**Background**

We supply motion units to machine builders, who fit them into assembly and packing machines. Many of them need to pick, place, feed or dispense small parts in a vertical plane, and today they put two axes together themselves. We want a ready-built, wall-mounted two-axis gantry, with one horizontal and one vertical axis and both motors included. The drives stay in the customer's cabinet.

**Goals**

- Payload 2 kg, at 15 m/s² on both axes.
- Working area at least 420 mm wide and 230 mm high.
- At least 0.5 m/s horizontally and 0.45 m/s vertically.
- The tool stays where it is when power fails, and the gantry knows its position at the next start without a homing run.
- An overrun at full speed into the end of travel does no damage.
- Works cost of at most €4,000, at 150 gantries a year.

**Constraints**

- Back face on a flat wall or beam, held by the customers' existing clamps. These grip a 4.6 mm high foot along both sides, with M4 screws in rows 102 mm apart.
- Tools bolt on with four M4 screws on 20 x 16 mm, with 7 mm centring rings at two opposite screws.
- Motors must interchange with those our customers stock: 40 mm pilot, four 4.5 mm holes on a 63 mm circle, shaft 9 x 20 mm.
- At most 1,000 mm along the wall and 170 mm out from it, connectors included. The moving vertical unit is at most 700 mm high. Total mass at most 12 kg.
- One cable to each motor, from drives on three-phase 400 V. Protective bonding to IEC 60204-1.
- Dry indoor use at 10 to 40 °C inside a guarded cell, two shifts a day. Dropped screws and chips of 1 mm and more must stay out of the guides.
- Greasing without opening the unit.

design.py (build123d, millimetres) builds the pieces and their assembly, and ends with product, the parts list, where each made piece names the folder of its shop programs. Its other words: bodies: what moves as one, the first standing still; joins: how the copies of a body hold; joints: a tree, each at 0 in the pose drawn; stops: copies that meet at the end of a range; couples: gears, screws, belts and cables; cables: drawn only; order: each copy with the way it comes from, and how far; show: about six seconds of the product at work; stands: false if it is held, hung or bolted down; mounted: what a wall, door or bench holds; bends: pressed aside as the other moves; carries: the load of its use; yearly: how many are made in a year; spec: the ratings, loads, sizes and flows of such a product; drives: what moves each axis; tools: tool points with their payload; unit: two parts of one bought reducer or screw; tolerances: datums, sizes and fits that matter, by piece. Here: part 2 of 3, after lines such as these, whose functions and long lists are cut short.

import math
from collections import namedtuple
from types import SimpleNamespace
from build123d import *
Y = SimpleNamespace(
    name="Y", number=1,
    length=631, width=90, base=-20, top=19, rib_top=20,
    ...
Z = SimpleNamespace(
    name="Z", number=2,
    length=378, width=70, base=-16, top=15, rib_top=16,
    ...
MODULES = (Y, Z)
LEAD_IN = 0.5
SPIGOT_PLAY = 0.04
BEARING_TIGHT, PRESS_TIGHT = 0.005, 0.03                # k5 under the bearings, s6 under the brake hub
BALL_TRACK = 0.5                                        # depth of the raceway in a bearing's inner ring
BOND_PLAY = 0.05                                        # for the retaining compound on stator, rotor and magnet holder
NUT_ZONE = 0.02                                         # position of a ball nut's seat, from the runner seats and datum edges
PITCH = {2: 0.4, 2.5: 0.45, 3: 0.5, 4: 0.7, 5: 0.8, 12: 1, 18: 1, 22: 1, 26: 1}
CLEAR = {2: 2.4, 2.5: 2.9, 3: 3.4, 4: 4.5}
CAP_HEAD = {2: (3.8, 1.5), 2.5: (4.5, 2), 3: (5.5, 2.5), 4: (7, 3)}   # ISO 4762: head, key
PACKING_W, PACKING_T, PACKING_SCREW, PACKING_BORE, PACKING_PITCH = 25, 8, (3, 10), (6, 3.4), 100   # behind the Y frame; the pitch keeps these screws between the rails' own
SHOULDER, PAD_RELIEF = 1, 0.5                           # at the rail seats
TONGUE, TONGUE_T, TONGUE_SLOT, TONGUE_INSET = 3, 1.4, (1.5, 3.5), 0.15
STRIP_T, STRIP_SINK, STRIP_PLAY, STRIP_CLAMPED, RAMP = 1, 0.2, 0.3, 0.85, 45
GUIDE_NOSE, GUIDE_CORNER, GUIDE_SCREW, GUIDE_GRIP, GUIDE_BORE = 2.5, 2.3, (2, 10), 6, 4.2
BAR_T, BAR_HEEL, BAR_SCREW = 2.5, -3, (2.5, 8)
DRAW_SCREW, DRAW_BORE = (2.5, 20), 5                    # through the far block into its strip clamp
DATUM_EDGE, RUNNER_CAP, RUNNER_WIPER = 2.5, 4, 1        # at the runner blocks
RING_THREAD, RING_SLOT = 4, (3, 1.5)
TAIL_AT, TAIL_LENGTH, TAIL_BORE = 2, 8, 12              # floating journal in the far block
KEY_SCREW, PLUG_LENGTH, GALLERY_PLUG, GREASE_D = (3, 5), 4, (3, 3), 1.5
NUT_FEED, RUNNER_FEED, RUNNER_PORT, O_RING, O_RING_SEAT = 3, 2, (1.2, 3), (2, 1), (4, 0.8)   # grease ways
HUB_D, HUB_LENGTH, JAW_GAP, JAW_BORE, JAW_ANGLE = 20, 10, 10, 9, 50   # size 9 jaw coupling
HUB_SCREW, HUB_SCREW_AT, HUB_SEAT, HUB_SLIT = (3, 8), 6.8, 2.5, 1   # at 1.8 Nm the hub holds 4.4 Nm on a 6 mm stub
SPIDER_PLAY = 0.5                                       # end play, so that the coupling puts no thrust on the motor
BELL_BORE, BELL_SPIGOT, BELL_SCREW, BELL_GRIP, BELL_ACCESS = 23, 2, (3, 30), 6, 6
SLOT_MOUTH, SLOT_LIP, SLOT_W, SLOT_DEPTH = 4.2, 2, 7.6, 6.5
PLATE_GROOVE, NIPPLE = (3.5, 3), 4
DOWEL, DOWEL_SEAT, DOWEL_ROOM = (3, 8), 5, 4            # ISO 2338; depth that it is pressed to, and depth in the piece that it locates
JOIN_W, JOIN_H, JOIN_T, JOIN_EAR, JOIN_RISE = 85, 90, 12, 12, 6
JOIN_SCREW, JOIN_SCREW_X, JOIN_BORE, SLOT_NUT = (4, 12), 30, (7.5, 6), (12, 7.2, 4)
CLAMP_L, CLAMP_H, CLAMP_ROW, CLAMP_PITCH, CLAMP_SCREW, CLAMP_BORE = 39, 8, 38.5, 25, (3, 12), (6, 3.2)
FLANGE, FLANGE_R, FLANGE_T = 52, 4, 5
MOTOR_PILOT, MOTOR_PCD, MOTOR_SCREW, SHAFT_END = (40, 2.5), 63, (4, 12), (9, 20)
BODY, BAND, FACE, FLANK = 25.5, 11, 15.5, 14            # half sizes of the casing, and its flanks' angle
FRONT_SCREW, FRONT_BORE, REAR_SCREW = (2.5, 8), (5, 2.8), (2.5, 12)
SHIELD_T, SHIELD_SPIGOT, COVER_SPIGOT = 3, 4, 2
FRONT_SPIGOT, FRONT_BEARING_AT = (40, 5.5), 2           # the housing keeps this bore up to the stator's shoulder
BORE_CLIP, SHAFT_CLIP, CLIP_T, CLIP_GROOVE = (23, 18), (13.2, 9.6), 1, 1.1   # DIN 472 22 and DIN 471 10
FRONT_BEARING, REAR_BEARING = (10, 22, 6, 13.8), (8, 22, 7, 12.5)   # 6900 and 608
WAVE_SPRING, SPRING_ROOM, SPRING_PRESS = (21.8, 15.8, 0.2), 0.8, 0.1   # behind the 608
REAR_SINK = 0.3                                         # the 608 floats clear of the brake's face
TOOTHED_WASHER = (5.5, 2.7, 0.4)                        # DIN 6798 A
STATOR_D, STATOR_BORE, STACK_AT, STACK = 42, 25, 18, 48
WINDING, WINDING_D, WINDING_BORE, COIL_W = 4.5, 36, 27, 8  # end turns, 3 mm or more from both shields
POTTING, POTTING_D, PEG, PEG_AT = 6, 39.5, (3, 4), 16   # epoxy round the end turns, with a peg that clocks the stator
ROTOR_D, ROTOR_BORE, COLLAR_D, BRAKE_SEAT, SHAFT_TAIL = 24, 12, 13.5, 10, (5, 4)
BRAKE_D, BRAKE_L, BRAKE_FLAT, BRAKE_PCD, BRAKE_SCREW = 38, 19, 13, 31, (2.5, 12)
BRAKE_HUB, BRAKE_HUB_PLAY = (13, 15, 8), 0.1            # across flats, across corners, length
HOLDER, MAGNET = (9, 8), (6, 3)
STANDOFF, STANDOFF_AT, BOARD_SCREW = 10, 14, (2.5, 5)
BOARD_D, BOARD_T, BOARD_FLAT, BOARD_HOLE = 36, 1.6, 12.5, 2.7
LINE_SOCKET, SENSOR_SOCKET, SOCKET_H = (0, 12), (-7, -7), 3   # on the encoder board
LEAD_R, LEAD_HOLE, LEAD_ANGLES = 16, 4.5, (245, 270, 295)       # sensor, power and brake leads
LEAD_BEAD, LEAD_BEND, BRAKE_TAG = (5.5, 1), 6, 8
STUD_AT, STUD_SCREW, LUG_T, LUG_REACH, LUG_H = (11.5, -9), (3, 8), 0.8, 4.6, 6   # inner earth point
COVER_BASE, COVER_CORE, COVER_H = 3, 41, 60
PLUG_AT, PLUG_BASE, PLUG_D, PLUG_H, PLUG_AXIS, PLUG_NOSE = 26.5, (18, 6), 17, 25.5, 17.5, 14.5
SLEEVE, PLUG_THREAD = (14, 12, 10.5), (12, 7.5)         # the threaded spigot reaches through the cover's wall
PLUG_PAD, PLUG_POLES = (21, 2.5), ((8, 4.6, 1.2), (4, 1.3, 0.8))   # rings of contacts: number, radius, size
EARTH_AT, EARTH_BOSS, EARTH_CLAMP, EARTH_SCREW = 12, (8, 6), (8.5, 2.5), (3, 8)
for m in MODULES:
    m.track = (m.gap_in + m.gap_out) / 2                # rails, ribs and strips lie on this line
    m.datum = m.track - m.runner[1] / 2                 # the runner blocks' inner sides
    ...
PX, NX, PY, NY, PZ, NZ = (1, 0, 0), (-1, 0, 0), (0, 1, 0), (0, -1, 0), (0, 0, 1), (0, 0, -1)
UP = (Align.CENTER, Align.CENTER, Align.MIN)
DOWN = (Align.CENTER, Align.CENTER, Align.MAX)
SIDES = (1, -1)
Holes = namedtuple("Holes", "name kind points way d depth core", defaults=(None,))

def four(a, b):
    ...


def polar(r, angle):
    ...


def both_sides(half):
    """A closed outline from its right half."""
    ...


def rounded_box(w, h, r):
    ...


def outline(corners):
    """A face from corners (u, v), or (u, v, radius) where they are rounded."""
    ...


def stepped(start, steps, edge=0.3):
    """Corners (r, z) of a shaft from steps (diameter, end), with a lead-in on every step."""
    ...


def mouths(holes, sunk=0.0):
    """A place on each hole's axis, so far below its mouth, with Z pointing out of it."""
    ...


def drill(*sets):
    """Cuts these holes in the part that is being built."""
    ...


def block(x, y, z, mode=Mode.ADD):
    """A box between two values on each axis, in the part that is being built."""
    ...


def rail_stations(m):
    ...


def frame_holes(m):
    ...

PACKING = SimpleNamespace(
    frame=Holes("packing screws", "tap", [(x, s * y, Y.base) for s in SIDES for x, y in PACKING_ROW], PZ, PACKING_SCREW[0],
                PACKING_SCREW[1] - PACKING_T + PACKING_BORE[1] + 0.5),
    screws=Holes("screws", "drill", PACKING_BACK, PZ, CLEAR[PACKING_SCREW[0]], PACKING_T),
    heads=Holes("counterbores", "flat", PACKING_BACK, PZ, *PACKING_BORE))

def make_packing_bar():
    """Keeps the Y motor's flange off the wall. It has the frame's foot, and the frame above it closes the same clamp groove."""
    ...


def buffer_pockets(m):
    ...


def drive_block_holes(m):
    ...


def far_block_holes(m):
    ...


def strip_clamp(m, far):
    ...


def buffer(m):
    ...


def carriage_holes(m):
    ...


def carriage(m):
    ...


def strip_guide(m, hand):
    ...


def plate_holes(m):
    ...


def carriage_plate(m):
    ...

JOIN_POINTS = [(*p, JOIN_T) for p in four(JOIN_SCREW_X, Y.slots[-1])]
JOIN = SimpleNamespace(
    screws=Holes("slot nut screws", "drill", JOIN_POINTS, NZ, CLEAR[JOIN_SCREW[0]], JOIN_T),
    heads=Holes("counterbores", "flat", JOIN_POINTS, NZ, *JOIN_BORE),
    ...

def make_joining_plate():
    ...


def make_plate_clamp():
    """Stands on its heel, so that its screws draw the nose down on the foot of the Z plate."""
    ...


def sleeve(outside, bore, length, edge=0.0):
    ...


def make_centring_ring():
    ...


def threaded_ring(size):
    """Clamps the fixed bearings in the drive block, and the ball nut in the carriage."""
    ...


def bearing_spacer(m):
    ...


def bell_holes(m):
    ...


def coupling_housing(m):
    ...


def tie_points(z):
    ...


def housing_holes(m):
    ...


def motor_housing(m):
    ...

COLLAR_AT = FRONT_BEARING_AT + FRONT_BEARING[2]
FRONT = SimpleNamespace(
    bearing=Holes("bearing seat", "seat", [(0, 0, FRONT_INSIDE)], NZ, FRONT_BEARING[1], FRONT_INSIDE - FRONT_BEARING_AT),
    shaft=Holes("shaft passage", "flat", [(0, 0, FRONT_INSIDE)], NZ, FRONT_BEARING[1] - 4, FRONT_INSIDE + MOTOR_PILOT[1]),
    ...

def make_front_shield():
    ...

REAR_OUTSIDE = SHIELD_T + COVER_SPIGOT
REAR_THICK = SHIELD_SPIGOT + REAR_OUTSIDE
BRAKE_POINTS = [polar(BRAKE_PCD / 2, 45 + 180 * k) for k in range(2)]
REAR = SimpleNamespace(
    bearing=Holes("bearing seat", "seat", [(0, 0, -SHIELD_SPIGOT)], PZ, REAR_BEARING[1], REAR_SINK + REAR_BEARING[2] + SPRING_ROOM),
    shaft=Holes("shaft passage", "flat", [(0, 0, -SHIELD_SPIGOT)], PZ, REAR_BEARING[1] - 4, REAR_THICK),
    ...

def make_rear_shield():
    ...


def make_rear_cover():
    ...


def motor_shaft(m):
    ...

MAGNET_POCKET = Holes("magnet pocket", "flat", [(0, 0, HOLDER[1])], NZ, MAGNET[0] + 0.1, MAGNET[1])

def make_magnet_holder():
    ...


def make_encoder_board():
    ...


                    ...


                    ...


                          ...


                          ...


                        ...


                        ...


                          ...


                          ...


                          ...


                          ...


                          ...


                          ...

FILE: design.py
def make_y_far_strip_clamp(): return strip_clamp(Y, far=True)
def make_z_far_strip_clamp(): return strip_clamp(Z, far=True)
def make_y_buffer(): return buffer(Y)
def make_z_buffer(): return buffer(Z)
def make_y_carriage(): return carriage(Y)
def make_z_carriage(): return carriage(Z)
def make_y_right_strip_guide(): return strip_guide(Y, 1)
def make_y_left_strip_guide(): return strip_guide(Y, -1)
def make_z_right_strip_guide(): return strip_guide(Z, 1)
def make_z_left_strip_guide(): return strip_guide(Z, -1)
def make_y_carriage_plate(): return carriage_plate(Y)
def make_z_carriage_plate(): return carriage_plate(Z)
def make_y_threaded_ring(): return threaded_ring(Y.ring)
def make_z_threaded_ring(): return threaded_ring(Z.ring)
def make_z_bearing_ring(): return threaded_ring(Z.bearing_ring)
def make_y_bearing_spacer(): return bearing_spacer(Y)
def make_z_bearing_spacer(): return bearing_spacer(Z)
def make_y_coupling_housing(): return coupling_housing(Y)
def make_z_coupling_housing(): return coupling_housing(Z)

# Both axes have the same motor.
def make_motor_housing(): return motor_housing(Y)
def make_motor_shaft(): return motor_shaft(Y)


# ---------------------------------------------------------------- bought parts

def make_cap_screw(d, length):
    head, key = CAP_HEAD[d]
    with BuildPart() as part:
        Cylinder(head / 2, d, align=UP)
        Cylinder(d / 2, length, align=DOWN)
        rims = part.edges().filter_by(GeomType.CIRCLE).sort_by(Axis.Z)
        chamfer([rims[0], rims[-1]], d / 10)
        with BuildSketch(Plane.XY.offset(d)):
            RegularPolygon(key / 2, 6, major_radius=False)
        extrude(amount=-0.55 * d, mode=Mode.SUBTRACT)
    return part.part


def make_set_screw(d, length):
    with BuildPart() as part:
        Cylinder(d / 2, length, align=DOWN)
        chamfer(part.edges().sort_by(Axis.Z)[0], 0.12 * d)
        with BuildSketch():
            RegularPolygon(d / 4, 6, major_radius=False)
        extrude(amount=-d / 2, mode=Mode.SUBTRACT)
    return part.part


def make_dowel():
    with BuildPart() as part:
        Cylinder(DOWEL[0] / 2, DOWEL[1], align=UP)
        chamfer(part.edges().filter_by(GeomType.CIRCLE), 0.3)
    return part.part


def rail_section(m, play=0.0):
    """With a ball track in each side; the runner block's opening is this and its play."""
    w, h = m.rail[0] / 2 + play, m.rail[1]
    track = 0.7 * h
    return both_sides([(w, 0), (w, track - 0.8), (w - 0.8, track), (w, track + 0.8), (w, h + play)])


def make_rail(m):
    with BuildPart() as part:
        extrude(Plane.YZ * outline(rail_section(m)), m.rail[2] / 2, both=True)
        with Locations(*[(x, 0, m.rail[1]) for x in rail_stations(m)]):
            CounterBoreHole(m.rail_hole / 2, m.rail_bore[0] / 2, m.rail_bore[1])
    return part.part


def runner_holes(m):
    return Holes("carriage screws", "tap", [(*p, 0) for p in four(m.runner_holes[0] / 2, m.runner_holes[1] / 2)], NZ, m.wing_screw[0], m.runner_thread, m.runner_thread + 0.8)


def make_runner_block(m):
    length, width, height = m.runner
    with BuildPart() as part:
        Box(length - 2 * (RUNNER_CAP + RUNNER_WIPER), width, height, align=DOWN)
        Box(length - 2 * RUNNER_WIPER, width - 0.6, height, align=DOWN)   # return caps
        with Locations((0, 0, -0.5)):
            Box(length, width - 2, height - 0.5, align=DOWN)      # wipers
        extrude(Plane(origin=(0, 0, m.seat), x_dir=PY, z_dir=PX) * outline(rail_section(m, 0.02)), length, both=True, mode=Mode.SUBTRACT)
        ports = [(*p, 0) for p in four(m.runner_at - m.gallery[0], m.runner_holes[1] / 2)]
        drill(runner_holes(m), Holes("grease ports in the return caps", "flat", ports, NZ, *RUNNER_PORT))
    return part.part


def make_ball_screw(m):
    """Z points to the motor. The ball track isn't drawn"""
    shoulder = -m.length - TAIL_AT
    groove = shoulder - m.floating[2]
    with BuildPart() as part:
        steps = [(m.tail + BEARING_TIGHT, shoulder), (m.screw, m.fixed_at), (m.journal, m.drive_block + m.locknut[1] + 1), (m.stub, m.stub_end)]
        revolve(Plane.XZ * outline(stepped(shoulder - TAIL_LENGTH, steps)), Axis.Z)
        if m.collar > m.screw:                                    # the thin screw has a collar for the fixed bearing
            Cylinder(m.collar / 2, m.fixed_at, align=UP)
        with Locations((0, 0, groove - 0.75)):
            add(sleeve(m.screw, m.clip[0], 0.75), mode=Mode.SUBTRACT)
        with Locations((0, 0, shoulder)):                         # the shoulder meets the inner ring only
            add(sleeve(m.screw + 1, m.floating[3] - 0.4, TAIL_AT), mode=Mode.SUBTRACT)
    return part.part


def make_ball_nut(m):
    with BuildPart() as part:
        add(sleeve(m.nut[0] - SPIGOT_PLAY / 2, m.screw + 0.1, m.nut[1], edge=0.3))
        block((-1.6, 1.6), (m.deck - KEY_SCREW[1], m.deck), (m.nut[1] / 2 - 5, m.nut[1] / 2 + 5), Mode.SUBTRACT)   # keyway
        drill(Holes("grease port", "flat", [(0, m.nut[0] / 2, abs(m.nut_at) - m.gallery[0])], NY, GREASE_D, m.nut[0] / 2))
    return part.part


def ball_row(size, play=0.0):
    """The balls as one ridge that lies in the inner ring's raceway"""
    r, middle = (size[3] + play) / 2, size[2] / 2
    return Plane.XZ * outline([(r - BALL_TRACK, middle), (r + BALL_TRACK, middle - 2 * BALL_TRACK), (r + BALL_TRACK, middle + 2 * BALL_TRACK)])


def make_inner_ring(size):
    bore, _, width, ring = size
    with BuildPart() as part:
        add(sleeve(ring, bore, width))
        revolve(ball_row(size), Axis.Z, mode=Mode.SUBTRACT)
    return part.part


def make_outer_ring(size):
    """With its balls and shields, which lie a little below the faces."""
    _, outside, width, ring = size
    with BuildPart() as part:
        add(sleeve(outside, ring + 0.1, width, edge=0.2))
        revolve(ball_row(size, SPIGOT_PLAY), Axis.Z)
        with Locations((0, 0, 0), (0, 0, width)):
            Cylinder(0.42 * outside, 0.6, mode=Mode.SUBTRACT)
    return part.part


def make_clip(m):
    groove, outside = m.clip
    with BuildPart() as part:
        add(sleeve(outside, groove, 0.7))
        block((0, outside), (-0.42 * groove, 0.42 * groove), (0, 1), Mode.SUBTRACT)
    return part.part


def make_circlip(outside, bore):
    """Its eyes aren't drawn"""
    with BuildPart() as part:
        add(sleeve(outside, bore, CLIP_T))
        block((0, outside), (-bore / 6, bore / 6), (0, CLIP_T), Mode.SUBTRACT)
    return part.part


def make_locknut(m):
    flats, thick = m.locknut
    with BuildPart() as part:
        Box(flats, flats, thick, align=UP)
        Cylinder(0.6 * flats, thick, align=UP, mode=Mode.INTERSECT)
        Hole(m.journal / 2)
    return part.part


def jaw_sketch(count):
    with BuildSketch() as jaws:
        with PolarLocations(0, count):
            Polygon((0, 0), polar(HUB_D, -JAW_ANGLE / 2), polar(HUB_D, JAW_ANGLE / 2), align=None)
        Circle(HUB_D / 2, mode=Mode.INTERSECT)
        Circle(JAW_BORE / 2 + 0.5, mode=Mode.SUBTRACT)
    return jaws.sketch


HUB_THREAD = Holes("clamp screw", "flat", [(HUB_SCREW_AT, -HUB_SLIT / 2, -HUB_LENGTH / 2)], NY, HUB_SCREW[0], HUB_D / 2 - 2)


def make_coupling_hub(bore):
    seat = [(HUB_SCREW_AT, HUB_SEAT, -HUB_LENGTH / 2)]
    with BuildPart() as part:
        Cylinder(HUB_D / 2, HUB_LENGTH, align=DOWN)
        Hole(bore / 2)
        block((0, HUB_D), (-HUB_SLIT / 2, HUB_SLIT / 2), (-HUB_LENGTH, 0), Mode.SUBTRACT)
        extrude(Rot(0, 0, 90) * jaw_sketch(2), JAW_GAP - 1)
        drill(HUB_THREAD, Holes("shank", "flat", seat, NY, CLEAR[HUB_SCREW[0]], HUB_SEAT), Holes("head", "flat", seat, PY, CAP_HEAD[HUB_SCREW[0]][0] + 0.2, HUB_D))
    return part.part


def make_coupling_spider():
    with BuildPart() as part:
        Cylinder(HUB_D / 2 - 0.2, JAW_GAP - SPIDER_PLAY, align=UP)
        extrude(jaw_sketch(4), JAW_GAP, mode=Mode.SUBTRACT)
        Hole(JAW_BORE / 3)
    return part.part


def make_slot_nut():
    with BuildPart() as part:
        Box(*SLOT_NUT, align=DOWN)
        chamfer(part.edges().filter_by(Axis.Z), LEAD_IN)
        Hole(JOIN_SCREW[0] / 2)
    return part.part


def make_grease_nipple():
    with BuildPart() as part:
        with BuildSketch():
            RegularPolygon(2.5, 6, major_radius=False)
        extrude(amount=2)
        Cylinder(2.2, 3.5, align=UP)
        Cylinder(NIPPLE / 2, PLUG_LENGTH, align=DOWN)
        with Locations((0, 0, 3.5)):
            CounterSinkHole(0.5, 1.6)
    return part.part


def make_stator():
    """Nine wound teeth in a laminated yoke."""
    deep = (WINDING_D - WINDING_BORE) / 2 - 0.6
    with BuildPart() as part:
        add(sleeve(STATOR_D - BOND_PLAY, STATOR_BORE, STACK, edge=0.3))
        with PolarLocations(STATOR_BORE / 2, 9, start_angle=10):
            Box(3, 1.5, STACK, align=UP, mode=Mode.SUBTRACT)
        coil = extrude(Plane.YZ * outline(rounded_box(COIL_W, STACK + 2 * WINDING, 3)), deep / 2, both=True, mode=Mode.PRIVATE)
        with Locations((0, 0, STACK / 2)):
            with PolarLocations((WINDING_BORE + deep) / 2, 9, start_angle=30):
                add(coil)
        with Locations((0, 0, STACK + WINDING - 1.5)):            # the ring that joins the coils
            add(sleeve(WINDING_D, WINDING_BORE + 1.5, 2))
    return part.part


def make_potting(rear):
    """Epoxy, cast round the end turns by the stator's maker; the leads come out at the rear."""
    with BuildPart() as part:
        with Locations((0, 0, STACK if rear else -POTTING)):
            add(sleeve(POTTING_D, STATOR_BORE, POTTING))
        if rear:
            drill(Holes("leads", "flat", [(*polar(LEAD_R, a), STACK + POTTING) for a in LEAD_ANGLES[:2]], NZ, LEAD_HOLE - 1, POTTING - WINDING))
        else:
            with Locations((0, PEG_AT, -POTTING)):
                Cylinder(PEG[0] / 2, PEG[1], align=DOWN)
            chamfer(part.edges().sort_by(Axis.Z)[0], LEAD_IN)
        add(make_stator(), mode=Mode.SUBTRACT)
    return part.part


def make_rotor():
    """Six magnets on a steel core."""
    with BuildPart() as part:
        add(sleeve(ROTOR_D, ROTOR_BORE, STACK))
        with PolarLocations(ROTOR_D / 2, 6):
            Box(4, 1.5, STACK, align=UP, mode=Mode.SUBTRACT)
    return part.part


BRAKE_THREADS = Holes("shield screws", "flat", [(*p, BRAKE_L) for p in BRAKE_POINTS], NZ, BRAKE_SCREW[0], 5)


def make_brake():
    """Coil, springs, armature and counter plate round the friction disc."""
    with BuildPart() as part:
        add(sleeve(BRAKE_D, COLLAR_D + 2, BRAKE_L, edge=0.3))
        split(bisect_by=Plane.XZ.offset(BRAKE_FLAT), keep=Keep.BOTTOM)
        with Locations((0, 0, 2)):
            Cylinder(BRAKE_FLAT - 0.8, 2.2, align=UP, mode=Mode.SUBTRACT)
        x, y = polar(LEAD_R, LEAD_ANGLES[2])                      # the coil's terminals
        block((x - 2.5, x + 2.5), (y - 1.5, -BRAKE_FLAT), (BRAKE_L - BRAKE_TAG - 5, BRAKE_L - BRAKE_TAG))
        drill(BRAKE_THREADS)
    return part.part


def brake_square(play=0.0):
    with BuildSketch() as square:
        Rectangle(BRAKE_HUB[0] + play, BRAKE_HUB[0] + play)
        Circle((BRAKE_HUB[1] + play) / 2, mode=Mode.INTERSECT)
    return square.sketch


def make_brake_hub():
    with BuildPart() as part:
        extrude(brake_square(), BRAKE_HUB[2])
        Hole(BRAKE_SEAT / 2)
    return part.part


def make_brake_disc():
    """Slides on the square hub, and so finds its own place between armature and counter plate."""
    with BuildPart() as part:
        with Locations((0, 0, 2.1)):
            Cylinder(BRAKE_FLAT - 1.2, 2, align=UP)
        extrude(brake_square(BRAKE_HUB_PLAY), BRAKE_HUB[2], mode=Mode.SUBTRACT)
    return part.part


def make_lead_grommet():
    bead, thick = LEAD_BEAD
    with BuildPart() as part:
        Cylinder(LEAD_HOLE / 2, REAR_THICK, align=DOWN)
        with Locations((0, 0, 0), (0, 0, -REAR_THICK)):
            Cylinder(bead / 2 - 0.1, thick, align=UP)
        Hole(LEAD_HOLE / 2 - 0.5)
    return part.part


def make_o_ring():
    with BuildPart() as part:
        Torus(sum(O_RING) / 2, O_RING[1] / 2)
    return part.part


def make_wave_spring():
    """Three waves, drawn a little into the bearing and the shield that they press apart."""
    outside, bore, thick = WAVE_SPRING
    rise = (SPRING_ROOM - thick) / 2 + SPRING_PRESS
    rims = [Edge.make_spline([Vector(*polar(d / 2, a), rise * (1 + math.cos(math.radians(3 * a))) - SPRING_PRESS) for a in range(0, 360, 15)], periodic=True)
            for d in (outside, bore)]
    with BuildPart() as part:
        add(Solid.extrude(Face.make_surface_from_curves(*rims), (0, 0, thick)))
    return part.part


def make_toothed_washer():
    outside, bore, thick = TOOTHED_WASHER
    with BuildPart() as part:
        add(sleeve(outside, bore, thick))
        with PolarLocations(outside / 2, 9):
            Box(1.4, 0.4, thick, align=UP, mode=Mode.SUBTRACT)
    return part.part


def make_earth_lug():
    with BuildPart() as part:
        Cylinder(3, LUG_T, align=UP)
        block((-1, 1), (-LUG_REACH, 0), (0, LUG_T))
        Hole(CLEAR[STUD_SCREW[0]] / 2)
        with Locations((0, -LUG_REACH, 0)):
            Cylinder(1.2, LUG_H, align=UP)
    return part.part


def make_magnet():
    with BuildPart() as part:
        Cylinder(MAGNET[0] / 2, MAGNET[1], align=UP)
    return part.part


def make_standoff():
    with BuildPart() as part:
        with BuildSketch():
            RegularPolygon(2.25, 6, major_radius=False)
        extrude(amount=STANDOFF)
        Cylinder(BOARD_SCREW[0] / 2, 4.5, align=DOWN)
        with Locations((0, 0, STANDOFF)):
            Hole(BOARD_SCREW[0] / 2, 5)
    return part.part


# The connector's own frame is the motor's, with its origin on the cover's face.
def make_connector():
    face, r = Plane(origin=(0, 0, 0), x_dir=NX, z_dir=PY), PLUG_D / 2
    with BuildPart() as part:
        with BuildSketch(face.offset(2 * PLUG_AXIS - PLUG_H)):
            with BuildLine():
                ThreePointArc((-r, 0), (0, -r), (r, 0))
                Polyline((r, 0), (r - 0.8, PLUG_NOSE), (0.8 - r, PLUG_NOSE), (-r, 0))
            make_face()
        extrude(amount=2 * (PLUG_H - PLUG_AXIS))
        fillet([e for f in part.faces().filter_by(Axis.Y) for e in f.edges() if e.center().Z < PLUG_NOSE - 1], 2)
        with Locations((0, PLUG_AXIS, PLUG_NOSE)):                # the nose turns from square to round
            Cone(2 * r, r - 0.2, PLUG_NOSE + r, align=DOWN, mode=Mode.INTERSECT)
        with BuildSketch(face):
            Circle(r - 0.7)
        extrude(amount=PLUG_AXIS)
        with BuildSketch(face):
            RectangleRounded(PLUG_BASE[0], PLUG_BASE[0], 2)
        extrude(amount=PLUG_BASE[1])
        with BuildSketch(face):
            RectangleRounded(PLUG_PAD[0], PLUG_PAD[0], 2)
        extrude(amount=PLUG_PAD[1])
        with BuildSketch(face):
            Circle(PLUG_THREAD[0] / 2)
        extrude(amount=-PLUG_THREAD[1])
    return part.part


def make_connector_sleeve():
    with BuildPart() as part:
        add(sleeve(*SLEEVE, edge=0.3))
        with Locations((0, 0, 0), (0, 0, 4.5)):
            add(sleeve(SLEEVE[0] + 1, SLEEVE[1], 3.5, edge=0.3))
    return part.part


def make_connector_insert():
    with BuildPart() as part:
        Cylinder(SLEEVE[1] / 2, SLEEVE[2] - 0.3, align=UP)
        with Locations((0, 0, SLEEVE[2])):
            for count, radius, size in PLUG_POLES:
                with PolarLocations(radius, count):
                    Hole(size / 2, 5)
        with Locations((0, 0, SLEEVE[2] - 5)):                    # the plug's screen goes round the four encoder contacts
            add(sleeve(6.6, 4.8, 5), mode=Mode.SUBTRACT)
    return part.part


def make_earth_terminal():
    with BuildPart() as part:
        with BuildSketch():
            RectangleRounded(EARTH_CLAMP[0], EARTH_CLAMP[0], 1.5)
        extrude(amount=EARTH_CLAMP[1])
        Hole(CLEAR[EARTH_SCREW[0]] / 2)
    return part.part


# ---------------------------------------------------------------- places

Z_PLANE = Y.rib_top - Y.base + Y.plate[2] + JOIN_T + Z.plate[2] + Z.rib_top   # 96.5 from the Y frame's back
AXIS_HEIGHT = Z.length - Z.at + Z.far_block - JOIN_RISE                       # the tool face is the lowest point
Y.place = Plane((0, Y.base, AXIS_HEIGHT), x_dir=PX, z_dir=NY).location
Z.place = Plane((Y.at, -Z_PLANE, AXIS_HEIGHT + JOIN_RISE + Z.at), x_dir=NZ, z_dir=PY).location
TO_MOTOR, TO_FAR_END = Plane((0, 0, 0), x_dir=NY, z_dir=NX).location, Plane.YZ.location
for m in MODULES:
    m.slide = m.place * Pos(m.at, 0, 0)
    m.table = m.slide * Pos(0, 0, m.rib_top)
    m.nut_seat, m.nut_ring = (m.slide * Pos(m.nut_at, 0, 0) * turn for turn in (TO_MOTOR, TO_FAR_END)[::m.nut_end])
    m.drive_end = m.place * TO_MOTOR
    m.far_end = m.place * Pos(m.length, 0, 0) * TO_FAR_END
    m.bell_foot = m.drive_end * Pos(0, 0, m.drive_block) * Rot(0, 0, 0 if m is Y else 180)
    m.motor = m.bell_foot * Pos(0, 0, m.bell)
    m.shield = m.motor * Pos(0, 0, m.shield_at)
    m.plug = m.motor * Pos(0, BODY, m.cover_at + PLUG_AT)
    m.hubs = (m.motor * Pos(0, 0, -SHAFT_END[1] - JAW_GAP), m.motor * Pos(0, 0, -SHAFT_END[1]) * Rot(180, 0, 90))
JOINT = Y.table * Pos(0, 0, Y.plate[2])


def along(place, z):
    return place * Pos(0, 0, z)


def put(piece, places):
    return [place * piece for place in places]


def seats(places, *sets, sunk=0.0):
    """Where screws, pins or plugs sit in these holes of the copies that stand at these places."""
    return [place * mouth for place in places for holes in sets for mouth in mouths(holes, sunk)]


def floors(places, *sets):
    """The same, on the holes' floors."""
    return [place * mouth for place in places for holes in sets for mouth in mouths(holes, holes.depth)]


def turned_round(m):
    return [m.slide, m.slide * Rot(0, 0, 180)]


def block_places(m):
    return [m.drive_end, m.far_end]


MOTORS, SHIELDS = [m.motor for m in MODULES], [m.shield for m in MODULES]
PACKING_PLACES = [Y.place, Y.place * Pos(Y.length, 0, 0) * Rot(0, 0, 180)]

if __name__ == "__main__":
    assembly = Compound(children=[
        Y.place * make_y_frame(),  # Y frame-1
        *put(make_packing_bar(), PACKING_PLACES),  # Packing bar
        *put(make_cap_screw(*PACKING_SCREW), floors(PACKING_PLACES, PACKING.heads)),  # Packing screw
        *put(make_rail(Y), [Y.place * Pos(Y.length / 2, s * Y.track, Y.seat) for s in SIDES]),  # Y rail
        *put(make_cap_screw(*Y.rail_screw), seats([Y.place], frame_holes(Y).rails, sunk=Y.rail_bore[1] - Y.rail[1])),  # Y rail screw
        Y.drive_end * make_y_drive_block(),  # Y drive block-1
        Y.far_end * make_y_far_block(),  # Y far block-1
        *put(make_cap_screw(*Y.corner_screw), seats([Y.drive_end], drive_block_holes(Y).screws) + seats([Y.far_end], far_block_holes(Y).screws)),  # Y corner screw
        *put(make_y_buffer(), floors(block_places(Y), buffer_pockets(Y))),  # Y buffer
        along(Y.place, Y.top - Y.cover) * make_y_cover_plate(),  # Y cover plate-1
        *put(make_y_cover_strip(), [Y.place * Pos(0, s * Y.track, 0) for s in SIDES]),  # Y cover strip
        along(Y.drive_end, -BAR_T - STRIP_CLAMPED) * make_y_strip_clamp(),  # Y strip clamp-1
        along(Y.far_end, -BAR_T - STRIP_CLAMPED) * make_y_far_strip_clamp(),  # Y far strip clamp-1
        Y.drive_end * make_ball_screw(Y),  # Y ball screw-1
        *put(make_inner_ring(Y.fixed), [along(Y.drive_end, Y.fixed_at + k * Y.fixed[2]) for k in range(Y.fixed_count)]),  # Y fixed bearing inner
        *put(make_outer_ring(Y.fixed), [along(Y.drive_end, Y.fixed_at + k * Y.fixed[2]) for k in range(Y.fixed_count)]),  # Y fixed bearing outer
        *put(make_y_threaded_ring(), [Y.nut_ring, along(Y.drive_end, Y.ring_at)]),  # Y threaded ring
        along(Y.drive_end, Y.ring_at) * make_y_bearing_spacer(),  # Y bearing spacer-1
        along(Y.drive_end, Y.drive_block) * make_locknut(Y),  # Y locknut-1
        along(Y.far_end, TAIL_AT) * make_inner_ring(Y.floating),  # Y floating bearing inner-1
        along(Y.far_end, TAIL_AT) * make_outer_ring(Y.floating),  # Y floating bearing outer-1
        along(Y.far_end, TAIL_AT + Y.floating[2] + 0.05) * make_clip(Y),  # Y clip-1
        Y.slide * make_y_carriage(),  # Y carriage-1
        Y.nut_seat * make_ball_nut(Y),  # Y ball nut-1
        *put(make_runner_block(Y), [Y.slide * Pos(x, y, 0) for x, y in four(Y.runner_at, Y.track)]),  # Y runner block
        *put(make_cap_screw(*Y.wing_screw), seats([Y.slide], carriage_holes(Y).wing)),  # Y outer runner screw
        *put(make_cap_screw(*Y.deck_screw), floors([Y.slide], carriage_holes(Y).heads)),  # Y inner runner screw
        *put(make_y_right_strip_guide(), turned_round(Y)),  # Y right strip guide
        *put(make_y_left_strip_guide(), turned_round(Y)),  # Y left strip guide
        Y.table * make_y_carriage_plate(),  # Y carriage plate-1
        *put(make_cap_screw(*Y.plate_screw), floors([Y.table], plate_holes(Y).heads)),  # Y plate screw
        *put(make_set_screw(Y.plate_plug, PLUG_LENGTH), seats([Y.table], plate_holes(Y).gallery)),  # Y plate plug
        Y.hubs[0] * make_coupling_hub(Y.stub),  # Y screw hub-1
        Y.bell_foot * make_y_coupling_housing(),  # Y coupling housing-1

        Z.place * make_z_frame(),  # Z frame-1
        *put(make_rail(Z), [Z.place * Pos(Z.length / 2, s * Z.track, Z.seat) for s in SIDES]),  # Z rail
        *put(make_cap_screw(*Z.rail_screw), seats([Z.place], frame_holes(Z).rails, sunk=Z.rail_bore[1] - Z.rail[1])),  # Z rail screw
        Z.drive_end * make_z_drive_block(),  # Z drive block-1
        Z.far_end * make_z_far_block(),  # Z far block-1
        *put(make_cap_screw(*Z.corner_screw), seats([Z.drive_end], drive_block_holes(Z).screws) + seats([Z.far_end], far_block_holes(Z).screws)),  # Z corner screw
        *put(make_z_buffer(), floors(block_places(Z), buffer_pockets(Z))),  # Z buffer
        along(Z.place, Z.top - Z.cover) * make_z_cover_plate(),  # Z cover plate-1
        *put(make_z_cover_strip(), [Z.place * Pos(0, s * Z.track, 0) for s in SIDES]),  # Z cover strip
        along(Z.drive_end, -BAR_T - STRIP_CLAMPED) * make_z_strip_clamp(),  # Z strip clamp-1
        along(Z.far_end, -BAR_T - STRIP_CLAMPED) * make_z_far_strip_clamp(),  # Z far strip clamp-1
        Z.drive_end * make_ball_screw(Z),  # Z ball screw-1
        along(Z.drive_end, Z.fixed_at) * make_inner_ring(Z.fixed),  # Z fixed bearing inner-1
        along(Z.drive_end, Z.fixed_at) * make_outer_ring(Z.fixed),  # Z fixed bearing outer-1
        along(Z.drive_end, Z.ring_at) * make_z_bearing_ring(),  # Z bearing ring-1
        Z.nut_ring * make_z_threaded_ring(),  # Z threaded ring-1
        along(Z.drive_end, Z.ring_at) * make_z_bearing_spacer(),  # Z bearing spacer-1
        along(Z.drive_end, Z.drive_block) * make_locknut(Z),  # Z locknut-1
        along(Z.far_end, TAIL_AT) * make_inner_ring(Z.floating),  # Z floating bearing inner-1
        along(Z.far_end, TAIL_AT) * make_outer_ring(Z.floating),  # Z floating bearing outer-1
        along(Z.far_end, TAIL_AT + Z.floating[2] + 0.05) * make_clip(Z),  # Z clip-1
        Z.slide * make_z_carriage(),  # Z carriage-1
        Z.nut_seat * make_ball_nut(Z),  # Z ball nut-1
        *put(make_runner_block(Z), [Z.slide * Pos(x, y, 0) for x, y in four(Z.runner_at, Z.track)]),  # Z runner block
        *put(make_cap_screw(*Z.wing_screw), seats([Z.slide], carriage_holes(Z).wing)),  # Z outer runner screw
        *put(make_cap_screw(*Z.deck_screw), floors([Z.slide], carriage_holes(Z).heads)),  # Z inner runner screw
        *put(make_z_right_strip_guide(), turned_round(Z)),  # Z right strip guide
        *put(make_z_left_strip_guide(), turned_round(Z)),  # Z left strip guide
        Z.table * make_z_carriage_plate(),  # Z carriage plate-1
        *put(make_cap_screw(*Z.plate_screw), floors([Z.table], plate_holes(Z).heads)),  # Z plate screw
        *put(make_set_screw(Z.plate_plug, PLUG_LENGTH), seats([Z.table], plate_holes(Z).gallery)),  # Z plate plug
        Z.hubs[0] * make_coupling_hub(Z.stub),  # Z screw hub-1
        Z.bell_foot * make_z_coupling_housing(),  # Z coupling housing-1

        *put(make_set_screw(*KEY_SCREW), [p for m in MODULES for p in seats([m.slide], carriage_holes(m).key)]),  # Nut set screw
        *put(make_set_screw(*GALLERY_PLUG), [p for m in MODULES for p in seats([m.slide], *carriage_holes(m).galleries)]),  # Gallery plug
        *put(make_dowel(), [p for m in MODULES for p in floors([m.slide], carriage_holes(m).dowels)]),  # Dowel
        *put(make_dowel(), [p for m in MODULES for p in floors([m.place], *frame_holes(m).dowels)]),  # Block dowel
        *put(make_cap_screw(*GUIDE_SCREW), [p for m in MODULES for p in seats([m.slide], *carriage_holes(m).guides, sunk=-GUIDE_GRIP)]),  # Guide screw
        *put(make_cap_screw(*BAR_SCREW), [p for m in MODULES for p in seats([m.drive_end], drive_block_holes(m).bar, sunk=-BAR_T - STRIP_CLAMPED)]),  # Strip clamp screw
        *put(make_cap_screw(*DRAW_SCREW), [p for m in MODULES for p in floors([m.far_end], far_block_holes(m).heads)]),  # Far clamp screw
        *put(make_cap_screw(*BELL_SCREW), [p for m in MODULES for p in floors([m.bell_foot], bell_holes(m).heads)]),  # Housing screw
        *put(make_o_ring(), [p for m in MODULES for p in seats([m.table], plate_holes(m).seals, sunk=O_RING_SEAT[1] / 2)]),  # Grease seal
        *put(make_o_ring(), [p for m in MODULES for p in seats([m.slide], carriage_holes(m).seals, sunk=O_RING_SEAT[1] / 2)]),  # Runner seal
        *put(make_grease_nipple(), [p for m in MODULES for p in seats([m.table], *plate_holes(m).nipples)]),  # Grease nipple

        JOINT * make_joining_plate(),  # Joining plate-1
        *put(make_slot_nut(), [JOINT * Pos(x, y, -SLOT_LIP) for x, y, _ in JOIN_POINTS]),  # Slot nut
        *put(make_cap_screw(*JOIN_SCREW), floors([JOINT], JOIN.heads)),  # Joining screw
        *put(make_centring_ring(), floors([JOINT], JOIN.y_rings, JOIN.z_rings)),  # Centring ring
        *put(make_plate_clamp(), [JOINT * Pos(s * CLAMP_ROW, JOIN_RISE + k * CLAMP_PITCH, JOIN_T) * Rot(0, 0, -90 * s) for s in SIDES for k in SIDES]),  # Plate clamp
        *put(make_cap_screw(*CLAMP_SCREW), seats([JOINT], JOIN.clamps, sunk=CLAMP_BORE[1] - CLAMP_H)),  # Plate clamp screw

        *put(make_coupling_spider(), [m.hubs[0] for m in MODULES]),  # Coupling spider
        *put(make_coupling_hub(SHAFT_END[0]), [m.hubs[1] for m in MODULES]),  # Motor hub
        *put(make_cap_screw(*HUB_SCREW), [p for m in MODULES for p in seats(m.hubs, HUB_THREAD, sunk=-HUB_SEAT - HUB_SLIT / 2)]),  # Hub screw
        *put(make_motor_housing(), [along(p, FLANGE_T) for p in MOTORS]),  # Motor housing
        *put(make_motor_shaft(), MOTORS),  # Motor shaft
        *put(make_front_shield(), MOTORS),  # Front shield
        *put(make_cap_screw(*MOTOR_SCREW), seats(MOTORS, FRONT.mount)),  # Flange screw
        *put(make_cap_screw(*FRONT_SCREW), floors(MOTORS, FRONT.heads)),  # Front shield screw
        *put(make_stator(), [along(p, STACK_AT) for p in MOTORS]),  # Stator
        *put(make_potting(rear=False), [along(p, STACK_AT) for p in MOTORS]),  # Front potting
        *put(make_potting(rear=True), [along(p, STACK_AT) for p in MOTORS]),  # Rear potting
        *put(make_rotor(), [along(p, STACK_AT) for p in MOTORS]),  # Rotor
        *put(make_inner_ring(FRONT_BEARING), floors(MOTORS, FRONT.bearing)),  # Front bearing inner
        *put(make_outer_ring(FRONT_BEARING), floors(MOTORS, FRONT.bearing)),  # Front bearing outer
        *put(make_circlip(*BORE_CLIP), [along(p, COLLAR_AT) for p in MOTORS]),  # Bore circlip
        *put(make_circlip(*SHAFT_CLIP), [along(p, FRONT_BEARING_AT - CLIP_T) for p in MOTORS]),  # Shaft circlip
        *put(make_inner_ring(REAR_BEARING), [along(p, REAR_SINK - SHIELD_SPIGOT) for p in SHIELDS]),  # Rear bearing inner
        *put(make_outer_ring(REAR_BEARING), [along(p, REAR_SINK - SHIELD_SPIGOT) for p in SHIELDS]),  # Rear bearing outer
        *put(make_wave_spring(), [along(p, REAR_SINK + REAR_BEARING[2] - SHIELD_SPIGOT) for p in SHIELDS]),  # Wave washer
        *put(make_rear_shield(), SHIELDS),  # Rear shield
        *put(make_brake(), [along(p, -SHIELD_SPIGOT - BRAKE_L) for p in SHIELDS]),  # Brake
        *put(make_brake_disc(), [along(p, -SHIELD_SPIGOT - BRAKE_L) for p in SHIELDS]),  # Brake disc
        *put(make_brake_hub(), [along(p, -SHIELD_SPIGOT - BRAKE_L) for p in SHIELDS]),  # Brake hub
        *put(make_cap_screw(*BRAKE_SCREW), seats(SHIELDS, REAR.brake)),  # Brake screw
        *put(make_lead_grommet(), [p * Pos(*polar(LEAD_R, a), REAR_OUTSIDE) for p in SHIELDS for a in LEAD_ANGLES]),  # Lead grommet
        *put(make_earth_lug(), [p * Pos(*STUD_AT, REAR_OUTSIDE) for p in SHIELDS]),  # Earth lug
        *put(make_cap_screw(*STUD_SCREW), seats(SHIELDS, REAR.stud, sunk=-LUG_T)),  # Earth lug screw
        *put(make_magnet_holder(), [along(m.motor, m.holder_at) for m in MODULES]),  # Magnet holder
        *put(make_magnet(), floors([along(m.motor, m.holder_at) for m in MODULES], MAGNET_POCKET)),  # Encoder magnet
        *put(make_standoff(), seats(SHIELDS, REAR.standoffs)),  # Standoff
        *put(make_encoder_board(), [along(m.motor, m.board_at) for m in MODULES]),  # Encoder board
        *put(make_cap_screw(*BOARD_SCREW), seats(SHIELDS, REAR.standoffs, sunk=-STANDOFF - BOARD_T)),  # Board screw
        *put(make_rear_cover(), [along(p, SHIELD_T) for p in SHIELDS]),  # Rear cover
        *put(make_toothed_washer(), [p * Pos(*tie) for p in SHIELDS for tie in tie_points(SHIELD_T + COVER_BASE)]),  # Toothed washer
        *put(make_cap_screw(*REAR_SCREW), [p * Pos(*tie) for p in SHIELDS for tie in tie_points(SHIELD_T + COVER_BASE + TOOTHED_WASHER[2])]),  # Rear cover screw
        *put(make_connector(), [m.plug for m in MODULES]),  # Connector
        *put(make_connector_sleeve(), [m.plug * Pos(0, PLUG_AXIS, PLUG_NOSE) for m in MODULES]),  # Connector sleeve
        *put(make_connector_insert(), [m.plug * Pos(0, PLUG_AXIS, PLUG_NOSE) for m in MODULES]),  # Connector insert

        *put(make_earth_terminal(), [p for m in MODULES for p in seats([along(m.motor, FLANGE_T)], housing_holes(m).earth)]),  # Earth terminal
        *put(make_cap_screw(*EARTH_SCREW), [p for m in MODULES for p in seats([along(m.motor, FLANGE_T)], housing_holes(m).earth, sunk=-EARTH_CLAMP[1])]),  # Earth screw
    ])


# ---------------------------------------------------------------- the product

BRIGHT, PLATES, DARK, GREY, BLACK = "#eceeef anodised aluminium", "aluminium", "#46474a paint", "#77797c paint", "#222223 paint"
EXTRUDED, MILLED = "aluminium 6063-T6", "aluminium 6061-T6"
CONNECTOR = "angled rotatable single-cable motor connector M15, 12 poles (3 + PE for 630 V 7 A, 8 signal), M12x1 spigot"
MOTOR = "frameless synchronous servo motor kit 42 x 48, 0.7 Nm, 2.5 Nm peak, 9000 rpm, potted winding with temperature sensor"
BRAKE = "spring-applied holding brake 24 V 7 W, 0.5 Nm"
# Y may take the motor's whole peak; the Z drive caps it at that screw's limit. 15 m/s2 with the payload asks 0.45 Nm on each axis.
# At 570 mm/s the Y screw turns at 3,420 rpm: 65% of the 5,300 at which its longest span whirls with only one end taken as clamped.
MOTOR_TORQUE, SCREW_EFFICIENCY, TORQUE_LIMIT, SPEED = 0.7, 0.9, {"Y": 2.5, "Z": 1.4}, {"Y": 570, "Z": 500}


def point(place, *at):
    return [round(v, 3) for v in (place * Pos(*at)).position]


def way(place, direction):
    return [round(a - b, 3) for a, b in zip(point(place, *direction), point(place, 0, 0, 0))]


def thrust(m, torque):
    return round(torque * 2000 * math.pi * SCREW_EFFICIENCY / m.lead, -1)


def copies(name, count, first=1):
    return [f"{name}-{first + k}" for k in range(count)]


def own(m, name, count=1):
    """The copies of a piece that only this module has."""
    return copies(f"{m.name} {name}", count)


def share(m, name, count=1):
    """This module's copies of a piece that both have."""
    return copies(name, count, (m.number - 1) * count + 1)


def made(name, material, finish, **more):
    return {name: {"folder": name.lower().replace(" ", "_"), "material": material, "finish": finish, **more}}


def bought(name, sold_as, **more):
    return {name: {"bought": sold_as, **more}}


def screw(name, size, standard="ISO4762", finish="zinc steel"):
    return bought(name, f"{standard} M{size[0]}x{size[1]}", finish=finish)


def bearing(name, sold_as, **more):
    return bought(f"{name} inner", sold_as, **more) | bought(f"{name} outer", sold_as, **more)


def thread(male, d, start, end, pitch=None):
    return {"male": male, "d": d, "pitch": pitch or PITCH[d], "from": list(start), "to": list(end)}


def tapped(holes):
    return [thread(False, holes.d, p, Vector(p) + Vector(holes.way) * holes.depth) for p in holes.points]


def ring_piece(name, size):
    return made(name, "free-cutting steel 11SMnPb30", "blackened steel", threads=[thread(True, size[0], (0, 0, size[2]), (0, 0, size[2] - RING_THREAD))])


def bearing_ring(m):
    return ["Y threaded ring-2" if m is Y else "Z bearing ring-1"]


def module_pieces(m):
    n, steel = m.name, {"material": "bearing steel 100Cr6", "finish": "steel"}
    ball_screw, nut_at = f"ball screw {m.screw} x {m.lead} with cylindrical nut and machined ends", m.drive_block
    return {
        **made(f"{n} frame", EXTRUDED, BRIGHT),
        **made(f"{n} cover plate", EXTRUDED, BRIGHT),
        **made(f"{n} cover strip", "fabric", "#2c2e2f plastic", flexible=True),   # polyurethane-impregnated polyester belting, 6 N/mm at 1% stretch
        **made(f"{n} strip clamp", "stainless steel 304", "stainless steel"),
        **made(f"{n} far strip clamp", "stainless steel 304", "stainless steel"),
        **made(f"{n} drive block", MILLED, DARK, threads=tapped(drive_block_holes(m).ring)),
        **made(f"{n} far block", MILLED, DARK),
        **made(f"{n} buffer", "TPU", "#c9a03c plastic"),
        **made(f"{n} carriage", EXTRUDED, PLATES, threads=tapped(carriage_holes(m).ring)),
        **made(f"{n} right strip guide", "acetal (POM)", "black plastic"),
        **made(f"{n} left strip guide", "acetal (POM)", "black plastic"),
        **made(f"{n} carriage plate", EXTRUDED, PLATES),
        **ring_piece(f"{n} threaded ring", m.ring),
        **made(f"{n} bearing spacer", "free-cutting steel 11SMnPb30", "blackened steel"),
        **made(f"{n} coupling housing", MILLED, GREY),
        **bought(f"{n} rail", f"miniature ball guide rail size {m.rail[0]}, {m.rail[2]} long, accuracy class {m.guide_class}", **steel),
        **bought(f"{n} runner block", f"miniature ball runner block size {m.rail[0]}, long, accuracy class {m.guide_class}, preloaded, with wipers and top grease ports", **steel, threads=tapped(runner_holes(m))),
        **bought(f"{n} ball screw", ball_screw, **steel, threads=[thread(True, m.journal, (0, 0, nut_at - 3), (0, 0, nut_at + m.locknut[1] + 1), m.fine_pitch)]),
        **bought(f"{n} ball nut", ball_screw, **steel),
        **bearing(f"{n} fixed bearing", m.fixed_name, **steel),
        **bearing(f"{n} floating bearing", f"BEARING {m.floating_name}"),
        **bought(f"{n} clip", f"DIN6799 {m.clip[0]}"),
        **bought(f"{n} locknut", f"self-locking precision locknut M{m.journal}x{m.fine_pitch}", material="steel C45", finish="blackened steel",
                 threads=[thread(False, m.journal, (0, 0, 0), (0, 0, m.locknut[1]), m.fine_pitch)]),
        **bought(f"{n} screw hub", f"jaw coupling clamp hub size 9, bore {m.stub}", material=MILLED, finish=PLATES, threads=tapped(HUB_THREAD)),
        **screw(f"{n} rail screw", m.rail_screw),
        **screw(f"{n} outer runner screw", m.wing_screw),
        **screw(f"{n} inner runner screw", m.deck_screw),
        **screw(f"{n} corner screw", m.corner_screw),
        **screw(f"{n} plate screw", m.plate_screw),
        **screw(f"{n} plate plug", (m.plate_plug, PLUG_LENGTH), "ISO4026"),
    }


def placed(holes, zone):
    return [{"at": list(Vector(p) + Vector(holes.way) * holes.depth / 2), "d": holes.d, "size": "H7", "position": zone} for p in holes.points]


def module_tolerances(m):
    """The nut runs in line with both bearings: the end blocks' dowels are placed from the reference rail, and its seat from the runner blocks."""
    on_rail = [(m.length / 2, m.gap_in + 1, m.seat), (m.length / 2, m.gap_in, m.seat + SHOULDER / 2), (0, 0, (m.base + m.floor) / 2)]
    on_runners = [(m.runner_at, m.track, 0), (m.runner_at, m.datum, -DATUM_EDGE / 2), (m.nut_face, m.track, m.wing[1] / 2)]
    return {
        f"{m.name} frame": {"datums": on_rail, "features": [hole for end in frame_holes(m).dowels for hole in placed(end, m.dowel_zone)]},
        f"{m.name} carriage": {"datums": on_runners, "features": placed(carriage_holes(m).nut, NUT_ZONE)},
    }


def gather(m, owned, shared):
    return [c for name, count in owned.items() for c in own(m, name, count)] + [c for name, count in shared.items() for c in share(m, name, count)]


def body_copies(m):
    return bearing_ring(m) + gather(
        m, {"frame": 1, "cover plate": 1, "cover strip": 2, "strip clamp": 1, "far strip clamp": 1, "drive block": 1, "far block": 1, "buffer": 4, "rail": 2,
            "rail screw": 2 * len(rail_stations(m)), "corner screw": 8, "fixed bearing outer": m.fixed_count, "floating bearing outer": 1,
            "coupling housing": 1},
        {"Strip clamp screw": 2, "Front shield": 1, "Flange screw": 4, "Front shield screw": 4, "Stator": 1, "Front bearing outer": 1,
         "Rear bearing outer": 1, "Rear shield": 1, "Standoff": 2, "Encoder board": 1, "Board screw": 2, "Rear cover": 1,
         "Rear cover screw": 4, "Connector": 1, "Connector sleeve": 1, "Connector insert": 1, "Earth terminal": 1, "Earth screw": 1,
         "Lead grommet": 3, "Earth lug": 1, "Earth lug screw": 1, "Far clamp screw": 2, "Housing screw": 4, "Wave washer": 1, "Toothed washer": 4,
         "Block dowel": 4, "Front potting": 1, "Rear potting": 1, "Bore circlip": 1,
         "Motor housing": 1, "Brake": 1, "Brake screw": 2})


def spindle_copies(m):
    return gather(
        m, {"ball screw": 1, "fixed bearing inner": m.fixed_count, "floating bearing inner": 1, "clip": 1, "bearing spacer": 1, "locknut": 1, "screw hub": 1},
        {"Coupling spider": 1, "Motor hub": 1, "Hub screw": 2, "Rotor": 1, "Front bearing inner": 1, "Rear bearing inner": 1, "Magnet holder": 1, "Encoder magnet": 1,
         "Shaft circlip": 1, "Motor shaft": 1, "Brake disc": 1, "Brake hub": 1})


def carriage_copies(m):
    return gather(
        m, {"carriage": 1, "ball nut": 1, "runner block": 4, "outer runner screw": 8, "inner runner screw": 8, "right strip guide": 2,
            "left strip guide": 2, "carriage plate": 1, "plate screw": 4, "plate plug": 2, "threaded ring": 1},
        {"Nut set screw": 1, "Gallery plug": 4, "Dowel": 2, "Guide screw": 4, "Grease nipple": 2, "Grease seal": 2, "Runner seal": 4})


def rib_copies(m, k):
    """One rib of a carriage: its two strip guides, and the screws, plugs and dowel inside them."""
    pair = slice(2 * k, 2 * k + 2)
    return [*own(m, "carriage"), own(m, "right strip guide", 2)[k], own(m, "left strip guide", 2)[k],
            *share(m, "Guide screw", 4)[pair], *share(m, "Gallery plug", 4)[pair], *own(m, "plate screw", 4)[pair], share(m, "Dowel", 2)[k]]


def step(names, place, direction, travel=40):
    return {"put": names, "from": way(place, direction), "travel": travel}


def group(name, first, *steps):
    return {"group": name, "steps": [{"put": first}, *steps]}


def motor_groups(m):
    n, p = m.name, m.motor
    rings = lambda name: share(m, f"{name} inner") + share(m, f"{name} outer")
    return [
        group(f"{n} rotor", share(m, "Motor shaft"),
              step(share(m, "Rotor"), p, PZ, 110),
              step(share(m, "Brake") + share(m, "Brake disc") + share(m, "Brake hub"), p, PZ),
              step(rings("Rear bearing"), p, PZ)),
        group(f"{n} front shield", share(m, "Front shield"),
              step(rings("Front bearing"), p, PZ),
              step(share(m, "Bore circlip"), p, PZ)),
        group(f"{n} motor", share(m, "Motor housing"),
              step([f"@{n} front shield"], p, NZ),
              step(share(m, "Front shield screw", 4), p, NZ),
              step(share(m, "Stator") + share(m, "Front potting") + share(m, "Rear potting"), p, PZ, 100),
              step([f"@{n} rotor"], p, PZ, 140),        # a sleeve through the shield backs the front bearing's inner ring
              step(share(m, "Shaft circlip"), p, NZ),
              step(share(m, "Wave washer"), p, PZ),
              step(share(m, "Rear shield"), p, PZ),
              step(share(m, "Brake screw", 2), p, PZ),
              step(share(m, "Lead grommet", 3) + share(m, "Earth lug"), p, PZ),
              step(share(m, "Earth lug screw"), p, PZ),
              step(share(m, "Magnet holder"), p, PZ),
              step(share(m, "Encoder magnet"), p, PZ),
              step(share(m, "Standoff", 2), p, PZ),
              step(share(m, "Encoder board"), p, PZ),
              step(share(m, "Board screw", 2), p, PZ),
              step(share(m, "Rear cover"), p, PZ),
              step(share(m, "Toothed washer", 4), p, PZ, 80),
              step(share(m, "Rear cover screw", 4), p, PZ, 80),
              # The connector goes on over the leads, whose contacts then clip into its insert
              step(share(m, "Connector") + share(m, "Connector sleeve") + share(m, "Connector insert"), p, PY),
              step(share(m, "Earth terminal"), p, m.earth_way),
              step(share(m, "Earth screw"), p, m.earth_way),
              step(share(m, "Motor hub"), p, NZ),
              step(share(m, "Hub screw", 2)[1:], m.hubs[1], PY))]


def module_groups(m):
    """What is built aside for a module: its motor, its carriage on the screw, its end blocks and its plate."""
    n, p = m.name, m.place
    plugs, guide_screws, nut_side = share(m, "Gallery plug", 4), share(m, "Guide screw", 4), (m.nut_end, 0, 0)
    return [
        *motor_groups(m),
        group(f"{n} slide", own(m, "carriage"),
              step(own(m, "ball screw") + own(m, "ball nut"), p, nut_side, m.length),
              step(own(m, "threaded ring"), p, nut_side, m.length),
              step(share(m, "Nut set screw"), p, PZ),
              step(share(m, "Runner seal", 4), p, NZ),
              step(own(m, "runner block", 4), p, NZ),   # held against the datum edges until they are screwed tight
              step(own(m, "outer runner screw", 8) + own(m, "inner runner screw", 8), p, PZ),
              step(share(m, "Dowel", 2), p, PZ),
              *[step(names, p, side) for k, side in enumerate((PY, NY)) for names in (
                  plugs[2 * k:2 * k + 2], [f"{n} right strip guide-{k + 1}", f"{n} left strip guide-{k + 1}"], guide_screws[2 * k:2 * k + 2])],
              step(own(m, "floating bearing inner") + own(m, "floating bearing outer"), p, PX),
              step(own(m, "clip"), m.far_end, NX)),
        group(f"{n} drive block", own(m, "drive block"),
              step(own(m, "buffer", 4)[:2], m.drive_end, NZ),
              # The strips are screwed fast here, on the bench, and hang from the block until they are led through the carriage.
              {"put": own(m, "cover strip", 2), "in_place": "threaded"},
              step(own(m, "strip clamp"), m.drive_end, NZ),
              step(share(m, "Strip clamp screw", 2), m.drive_end, NZ)),
        group(f"{n} far block", own(m, "far block"),
              step(own(m, "buffer", 4)[2:], m.far_end, NZ),
              # At the frame's open end the strips' tails go through the block, and the clamp is screwed on loosely through their long slots.
              step(own(m, "far strip clamp"), m.far_end, NZ),
              step(share(m, "Far clamp screw", 2), m.far_end, PZ)),
        group(f"{n} plate", own(m, "carriage plate"),
              step(own(m, "plate plug", 2), p, NY),
              step(share(m, "Grease seal", 2), p, NZ),
              *[step([nipple], p, end) for nipple, end in zip(share(m, "Grease nipple", 2), (PX, NX))])]


def module_steps(m):
    n, p, corners = m.name, m.place, own(m, "corner screw", 8)
    rail_screws = dict(zip(own(m, "rail screw", 2 * len(rail_stations(m))), frame_holes(m).rails.points))
    following = [name for name, (x, y, _) in rail_screws.items() if y < 0 and abs(x - m.at) > m.near]
    return [
        step(share(m, "Block dowel", 4)[:2], p, NX),
        step(share(m, "Block dowel", 4)[2:], p, PX),
        step(own(m, "rail", 2), p, PZ),
        # The reference rail is screwed tight against its shoulder; the second has only its middle screws, and those loose.
        step([name for name in rail_screws if name not in following], p, PZ),
        step([f"@{n} slide"], p, PX, m.length + m.motor_at),
        # The slide is run along and aligns the second rail, whose screws are all tightened close behind it.
        step(following, p, PZ),
        step([f"@{n} drive block"], p, NX, m.motor_at),
        step(corners[:4], p, NX),
        *[step([f"{n} fixed bearing inner-{k}", f"{n} fixed bearing outer-{k}"], p, NX, 60) for k in range(1, m.fixed_count + 1)],
        step(bearing_ring(m), p, NX),
        step(own(m, "bearing spacer"), p, NX),
        step(own(m, "locknut"), p, NX),
        {"put": own(m, "cover plate"), "path": [way(p, (2 * TONGUE, 0, 0)), way(p, (0, 0, 30))]},
        step([f"@{n} far block"], p, PX),
        # Each tail is then pulled with 20 N on a spring balance, which leaves 10 N in the strip, and its clamp screw is shut from outside.
        step(corners[4:], p, PX),
        step([f"@{n} plate"], p, PZ),
        step(own(m, "plate screw", 4), p, PZ),
        step(own(m, "screw hub"), p, NX),
        step(share(m, "Hub screw", 2)[:1], m.hubs[0], PY),
        step(share(m, "Coupling spider"), p, NX),
        step(own(m, "coupling housing"), p, NX, 60),
        step(share(m, "Housing screw", 4), p, NX, 70),
        step([f"@{n} motor"], p, NX),
        step(share(m, "Flange screw", 4), p, NX, 180)]


def motor_leads(m):
    """From the connector across the rear cover, past the board's flat and through the grommets in the rear shield"""
    body, level, mouth = f"{m.name} body", m.cover_at + PLUG_AT, BODY - PLUG_THREAD[1]
    sensor, power, brake = (Vector(polar(LEAD_R, a)) for a in LEAD_ANGLES)
    winding, socket = STACK_AT + STACK + WINDING + 0.5, m.board_at + BOARD_T + SOCKET_H

    def lead(d, colour, *stations):
        return {"d": d, "finish": f"{colour} plastic", "through": [[body, point(m.motor, *at), way(m.motor, heading)] for at, heading in stations]}

    def across(pin, down, end):
        """From a pin of the connector over the board, and down at this place."""
        high = level + pin[1]
        return ((pin[0], mouth, high), NY), ((down.X, down.Y + LEAD_BEND, high), NY), ((down.X, down.Y, high - LEAD_BEND), NZ), ((down.X, down.Y, end), NZ)

    leads = [lead(1.3, colour, *across((2.5 * k, 3), power + Vector(0.8 * k, 0.5 if k else -0.9), winding))
             for k, colour in ((-1, "brown"), (0, "black"), (1, "grey"))]
    leads.append(lead(1.3, "green", *across((4.8, 1), Vector(STUD_AT[0], STUD_AT[1] - LUG_REACH), m.shield_at + REAR_OUTSIDE + LUG_H)))
    leads.append(lead(2, "orange", ((0, mouth, level - 2.5), NY), ((*LINE_SOCKET, socket), NZ)))
    for k in (-0.55, 0.55):
        x, y = SENSOR_SOCKET[0] + k, SENSOR_SOCKET[1]
        leads.append(lead(0.9, "white", ((x, y, socket), PZ), ((x, (sensor.Y + y) / 2, socket + 4), NY),
                          ((sensor.X + k, sensor.Y, socket), NZ), ((sensor.X + k, sensor.Y, winding), NZ)))
    leads += [lead(1.1, colour, *across((3 + k, -0.8), brake + Vector(k, 0), m.shield_at - SHIELD_SPIGOT - BRAKE_TAG))
              for k, colour in ((-0.7, "red"), (0.7, "blue"))]
    return leads


product = {
    "name": "Two-axis wall-mounted ball screw gantry",
    "yearly": 150,
    "pieces": {
        **module_pieces(Y),
        **module_pieces(Z),
        **ring_piece("Z bearing ring", Z.bearing_ring),
        **made("Packing bar", EXTRUDED, BRIGHT),
        **made("Joining plate", MILLED, PLATES),
        **made("Plate clamp", MILLED, DARK),
        **made("Centring ring", "stainless steel 303", "stainless steel"),
        **made("Motor housing", EXTRUDED, BLACK),
        **made("Motor shaft", "steel C45", "steel"),
        **made("Front shield", MILLED, BLACK),
        **made("Rear shield", MILLED, BLACK),
        **made("Rear cover", "aluminium A356", BLACK),
        **made("Magnet holder", "brass C360", "brass"),
        **made("Encoder board", "FR4", "green plastic"),
        **bought("Stator", MOTOR, material="steel", finish="copper", grams=400),
        **bought("Front potting", MOTOR, material="resin", finish="black plastic"),
        **bought("Rear potting", MOTOR, material="resin", finish="black plastic"),
        **bought("Rotor", MOTOR, material="steel", finish="steel", grams=120),
        **bought("Brake", BRAKE, material="steel", finish="blackened steel", grams=115, threads=tapped(BRAKE_THREADS)),
        **bought("Brake disc", BRAKE, material="steel", finish="steel", grams=5),
        **bought("Brake hub", BRAKE, material="steel", finish="steel", grams=5),
        **bought("Bore circlip", "internal circlip DIN 472 22x1", material="spring steel", finish="blackened steel", flexible=True),
        **bought("Shaft circlip", "external circlip DIN 471 10x1", material="spring steel", finish="blackened steel", flexible=True),
        **bearing("Front bearing", "BEARING 6900"),
        **bearing("Rear bearing", "BEARING 608"),
        **bought("Encoder magnet", f"MAGNET {MAGNET[0]}x{MAGNET[1]}"),   # magnetised across its diameter
        **bought("Standoff", "hexagon standoff M2.5 x 10, male and female", material="brass C360", finish="brass",
                 threads=[thread(True, 2.5, (0, 0, 0), (0, 0, -4.5)), thread(False, 2.5, (0, 0, STANDOFF), (0, 0, STANDOFF - 5))]),
        **bought("Connector", CONNECTOR, material="zinc", finish=BLACK, grams=38, threads=[thread(True, PLUG_THREAD[0], (0, 0, 0), (0, -PLUG_THREAD[1], 0))]),
        **bought("Connector sleeve", CONNECTOR, material="brass C360", finish="chrome", grams=5),
        **bought("Connector insert", CONNECTOR, material="PA6", finish="black plastic", grams=3),
        **bought("Earth terminal", "earth terminal clamp for 4 mm2", material="steel", finish="blackened steel"),
        **bought("Earth lug", "toothed crimp ring lug M3, angled", material="brass C260", finish="zinc steel"),
        **bought("Lead grommet", "silicone grommet, bore 3.5, for a hole of 4.5 in a wall of 8", material="silicone", finish="white plastic"),
        **bought("Wave washer", "wave spring washer for a 608 bearing, 21.8 x 15.8 x 0.2, 1.6 high when free, 27 N at 0.8", material="spring steel", finish="steel", flexible=True),
        **bought("Toothed washer", "serrated lock washer DIN 6798 A 2.7", material="spring steel", finish="blackened steel"),
        **bought("Grease seal", f"ORING {O_RING[0]}x{O_RING[1]}", material="rubber NBR"),
        **bought("Runner seal", f"ORING {O_RING[0]}x{O_RING[1]}", material="rubber NBR"),
        **bought("Motor hub", f"jaw coupling clamp hub size 9, bore {SHAFT_END[0]}", material=MILLED, finish=PLATES, threads=tapped(HUB_THREAD)),
        **bought("Coupling spider", "jaw coupling spider size 9, 98 Shore A, 5 Nm", material="TPU", finish="red plastic"),
        **bought("Slot nut", "T-slot sliding block M4", material="steel", finish="zinc steel", threads=[thread(False, 4, (0, 0, 0), (0, 0, -SLOT_NUT[2]))]),
        **bought("Grease nipple", "funnel-type grease nipple M4", material="steel", finish="zinc steel", threads=[thread(True, NIPPLE, (0, 0, 0), (0, 0, -PLUG_LENGTH))]),
        **bought("Dowel", f"ISO2338 {DOWEL[0]}x{DOWEL[1]}"),
        **bought("Block dowel", f"ISO2338 {DOWEL[0]}x{DOWEL[1]}"),
        **screw("Nut set screw", KEY_SCREW, "ISO4026"),
        **screw("Gallery plug", GALLERY_PLUG, "ISO4026"),
        **screw("Guide screw", GUIDE_SCREW),
        **screw("Strip clamp screw", BAR_SCREW),
        **screw("Far clamp screw", DRAW_SCREW),
        **screw("Packing screw", PACKING_SCREW),
        **screw("Housing screw", BELL_SCREW),
        **screw("Joining screw", JOIN_SCREW),
        **screw("Plate clamp screw", CLAMP_SCREW),
        **screw("Hub screw", HUB_SCREW),
        **screw("Flange screw", MOTOR_SCREW),
        **screw("Front shield screw", FRONT_SCREW),
        **screw("Brake screw", BRAKE_SCREW),
        **screw("Board screw", BOARD_SCREW),
        **screw("Rear cover screw", REAR_SCREW, finish="blackened steel"),
        **screw("Earth screw", EARTH_SCREW),
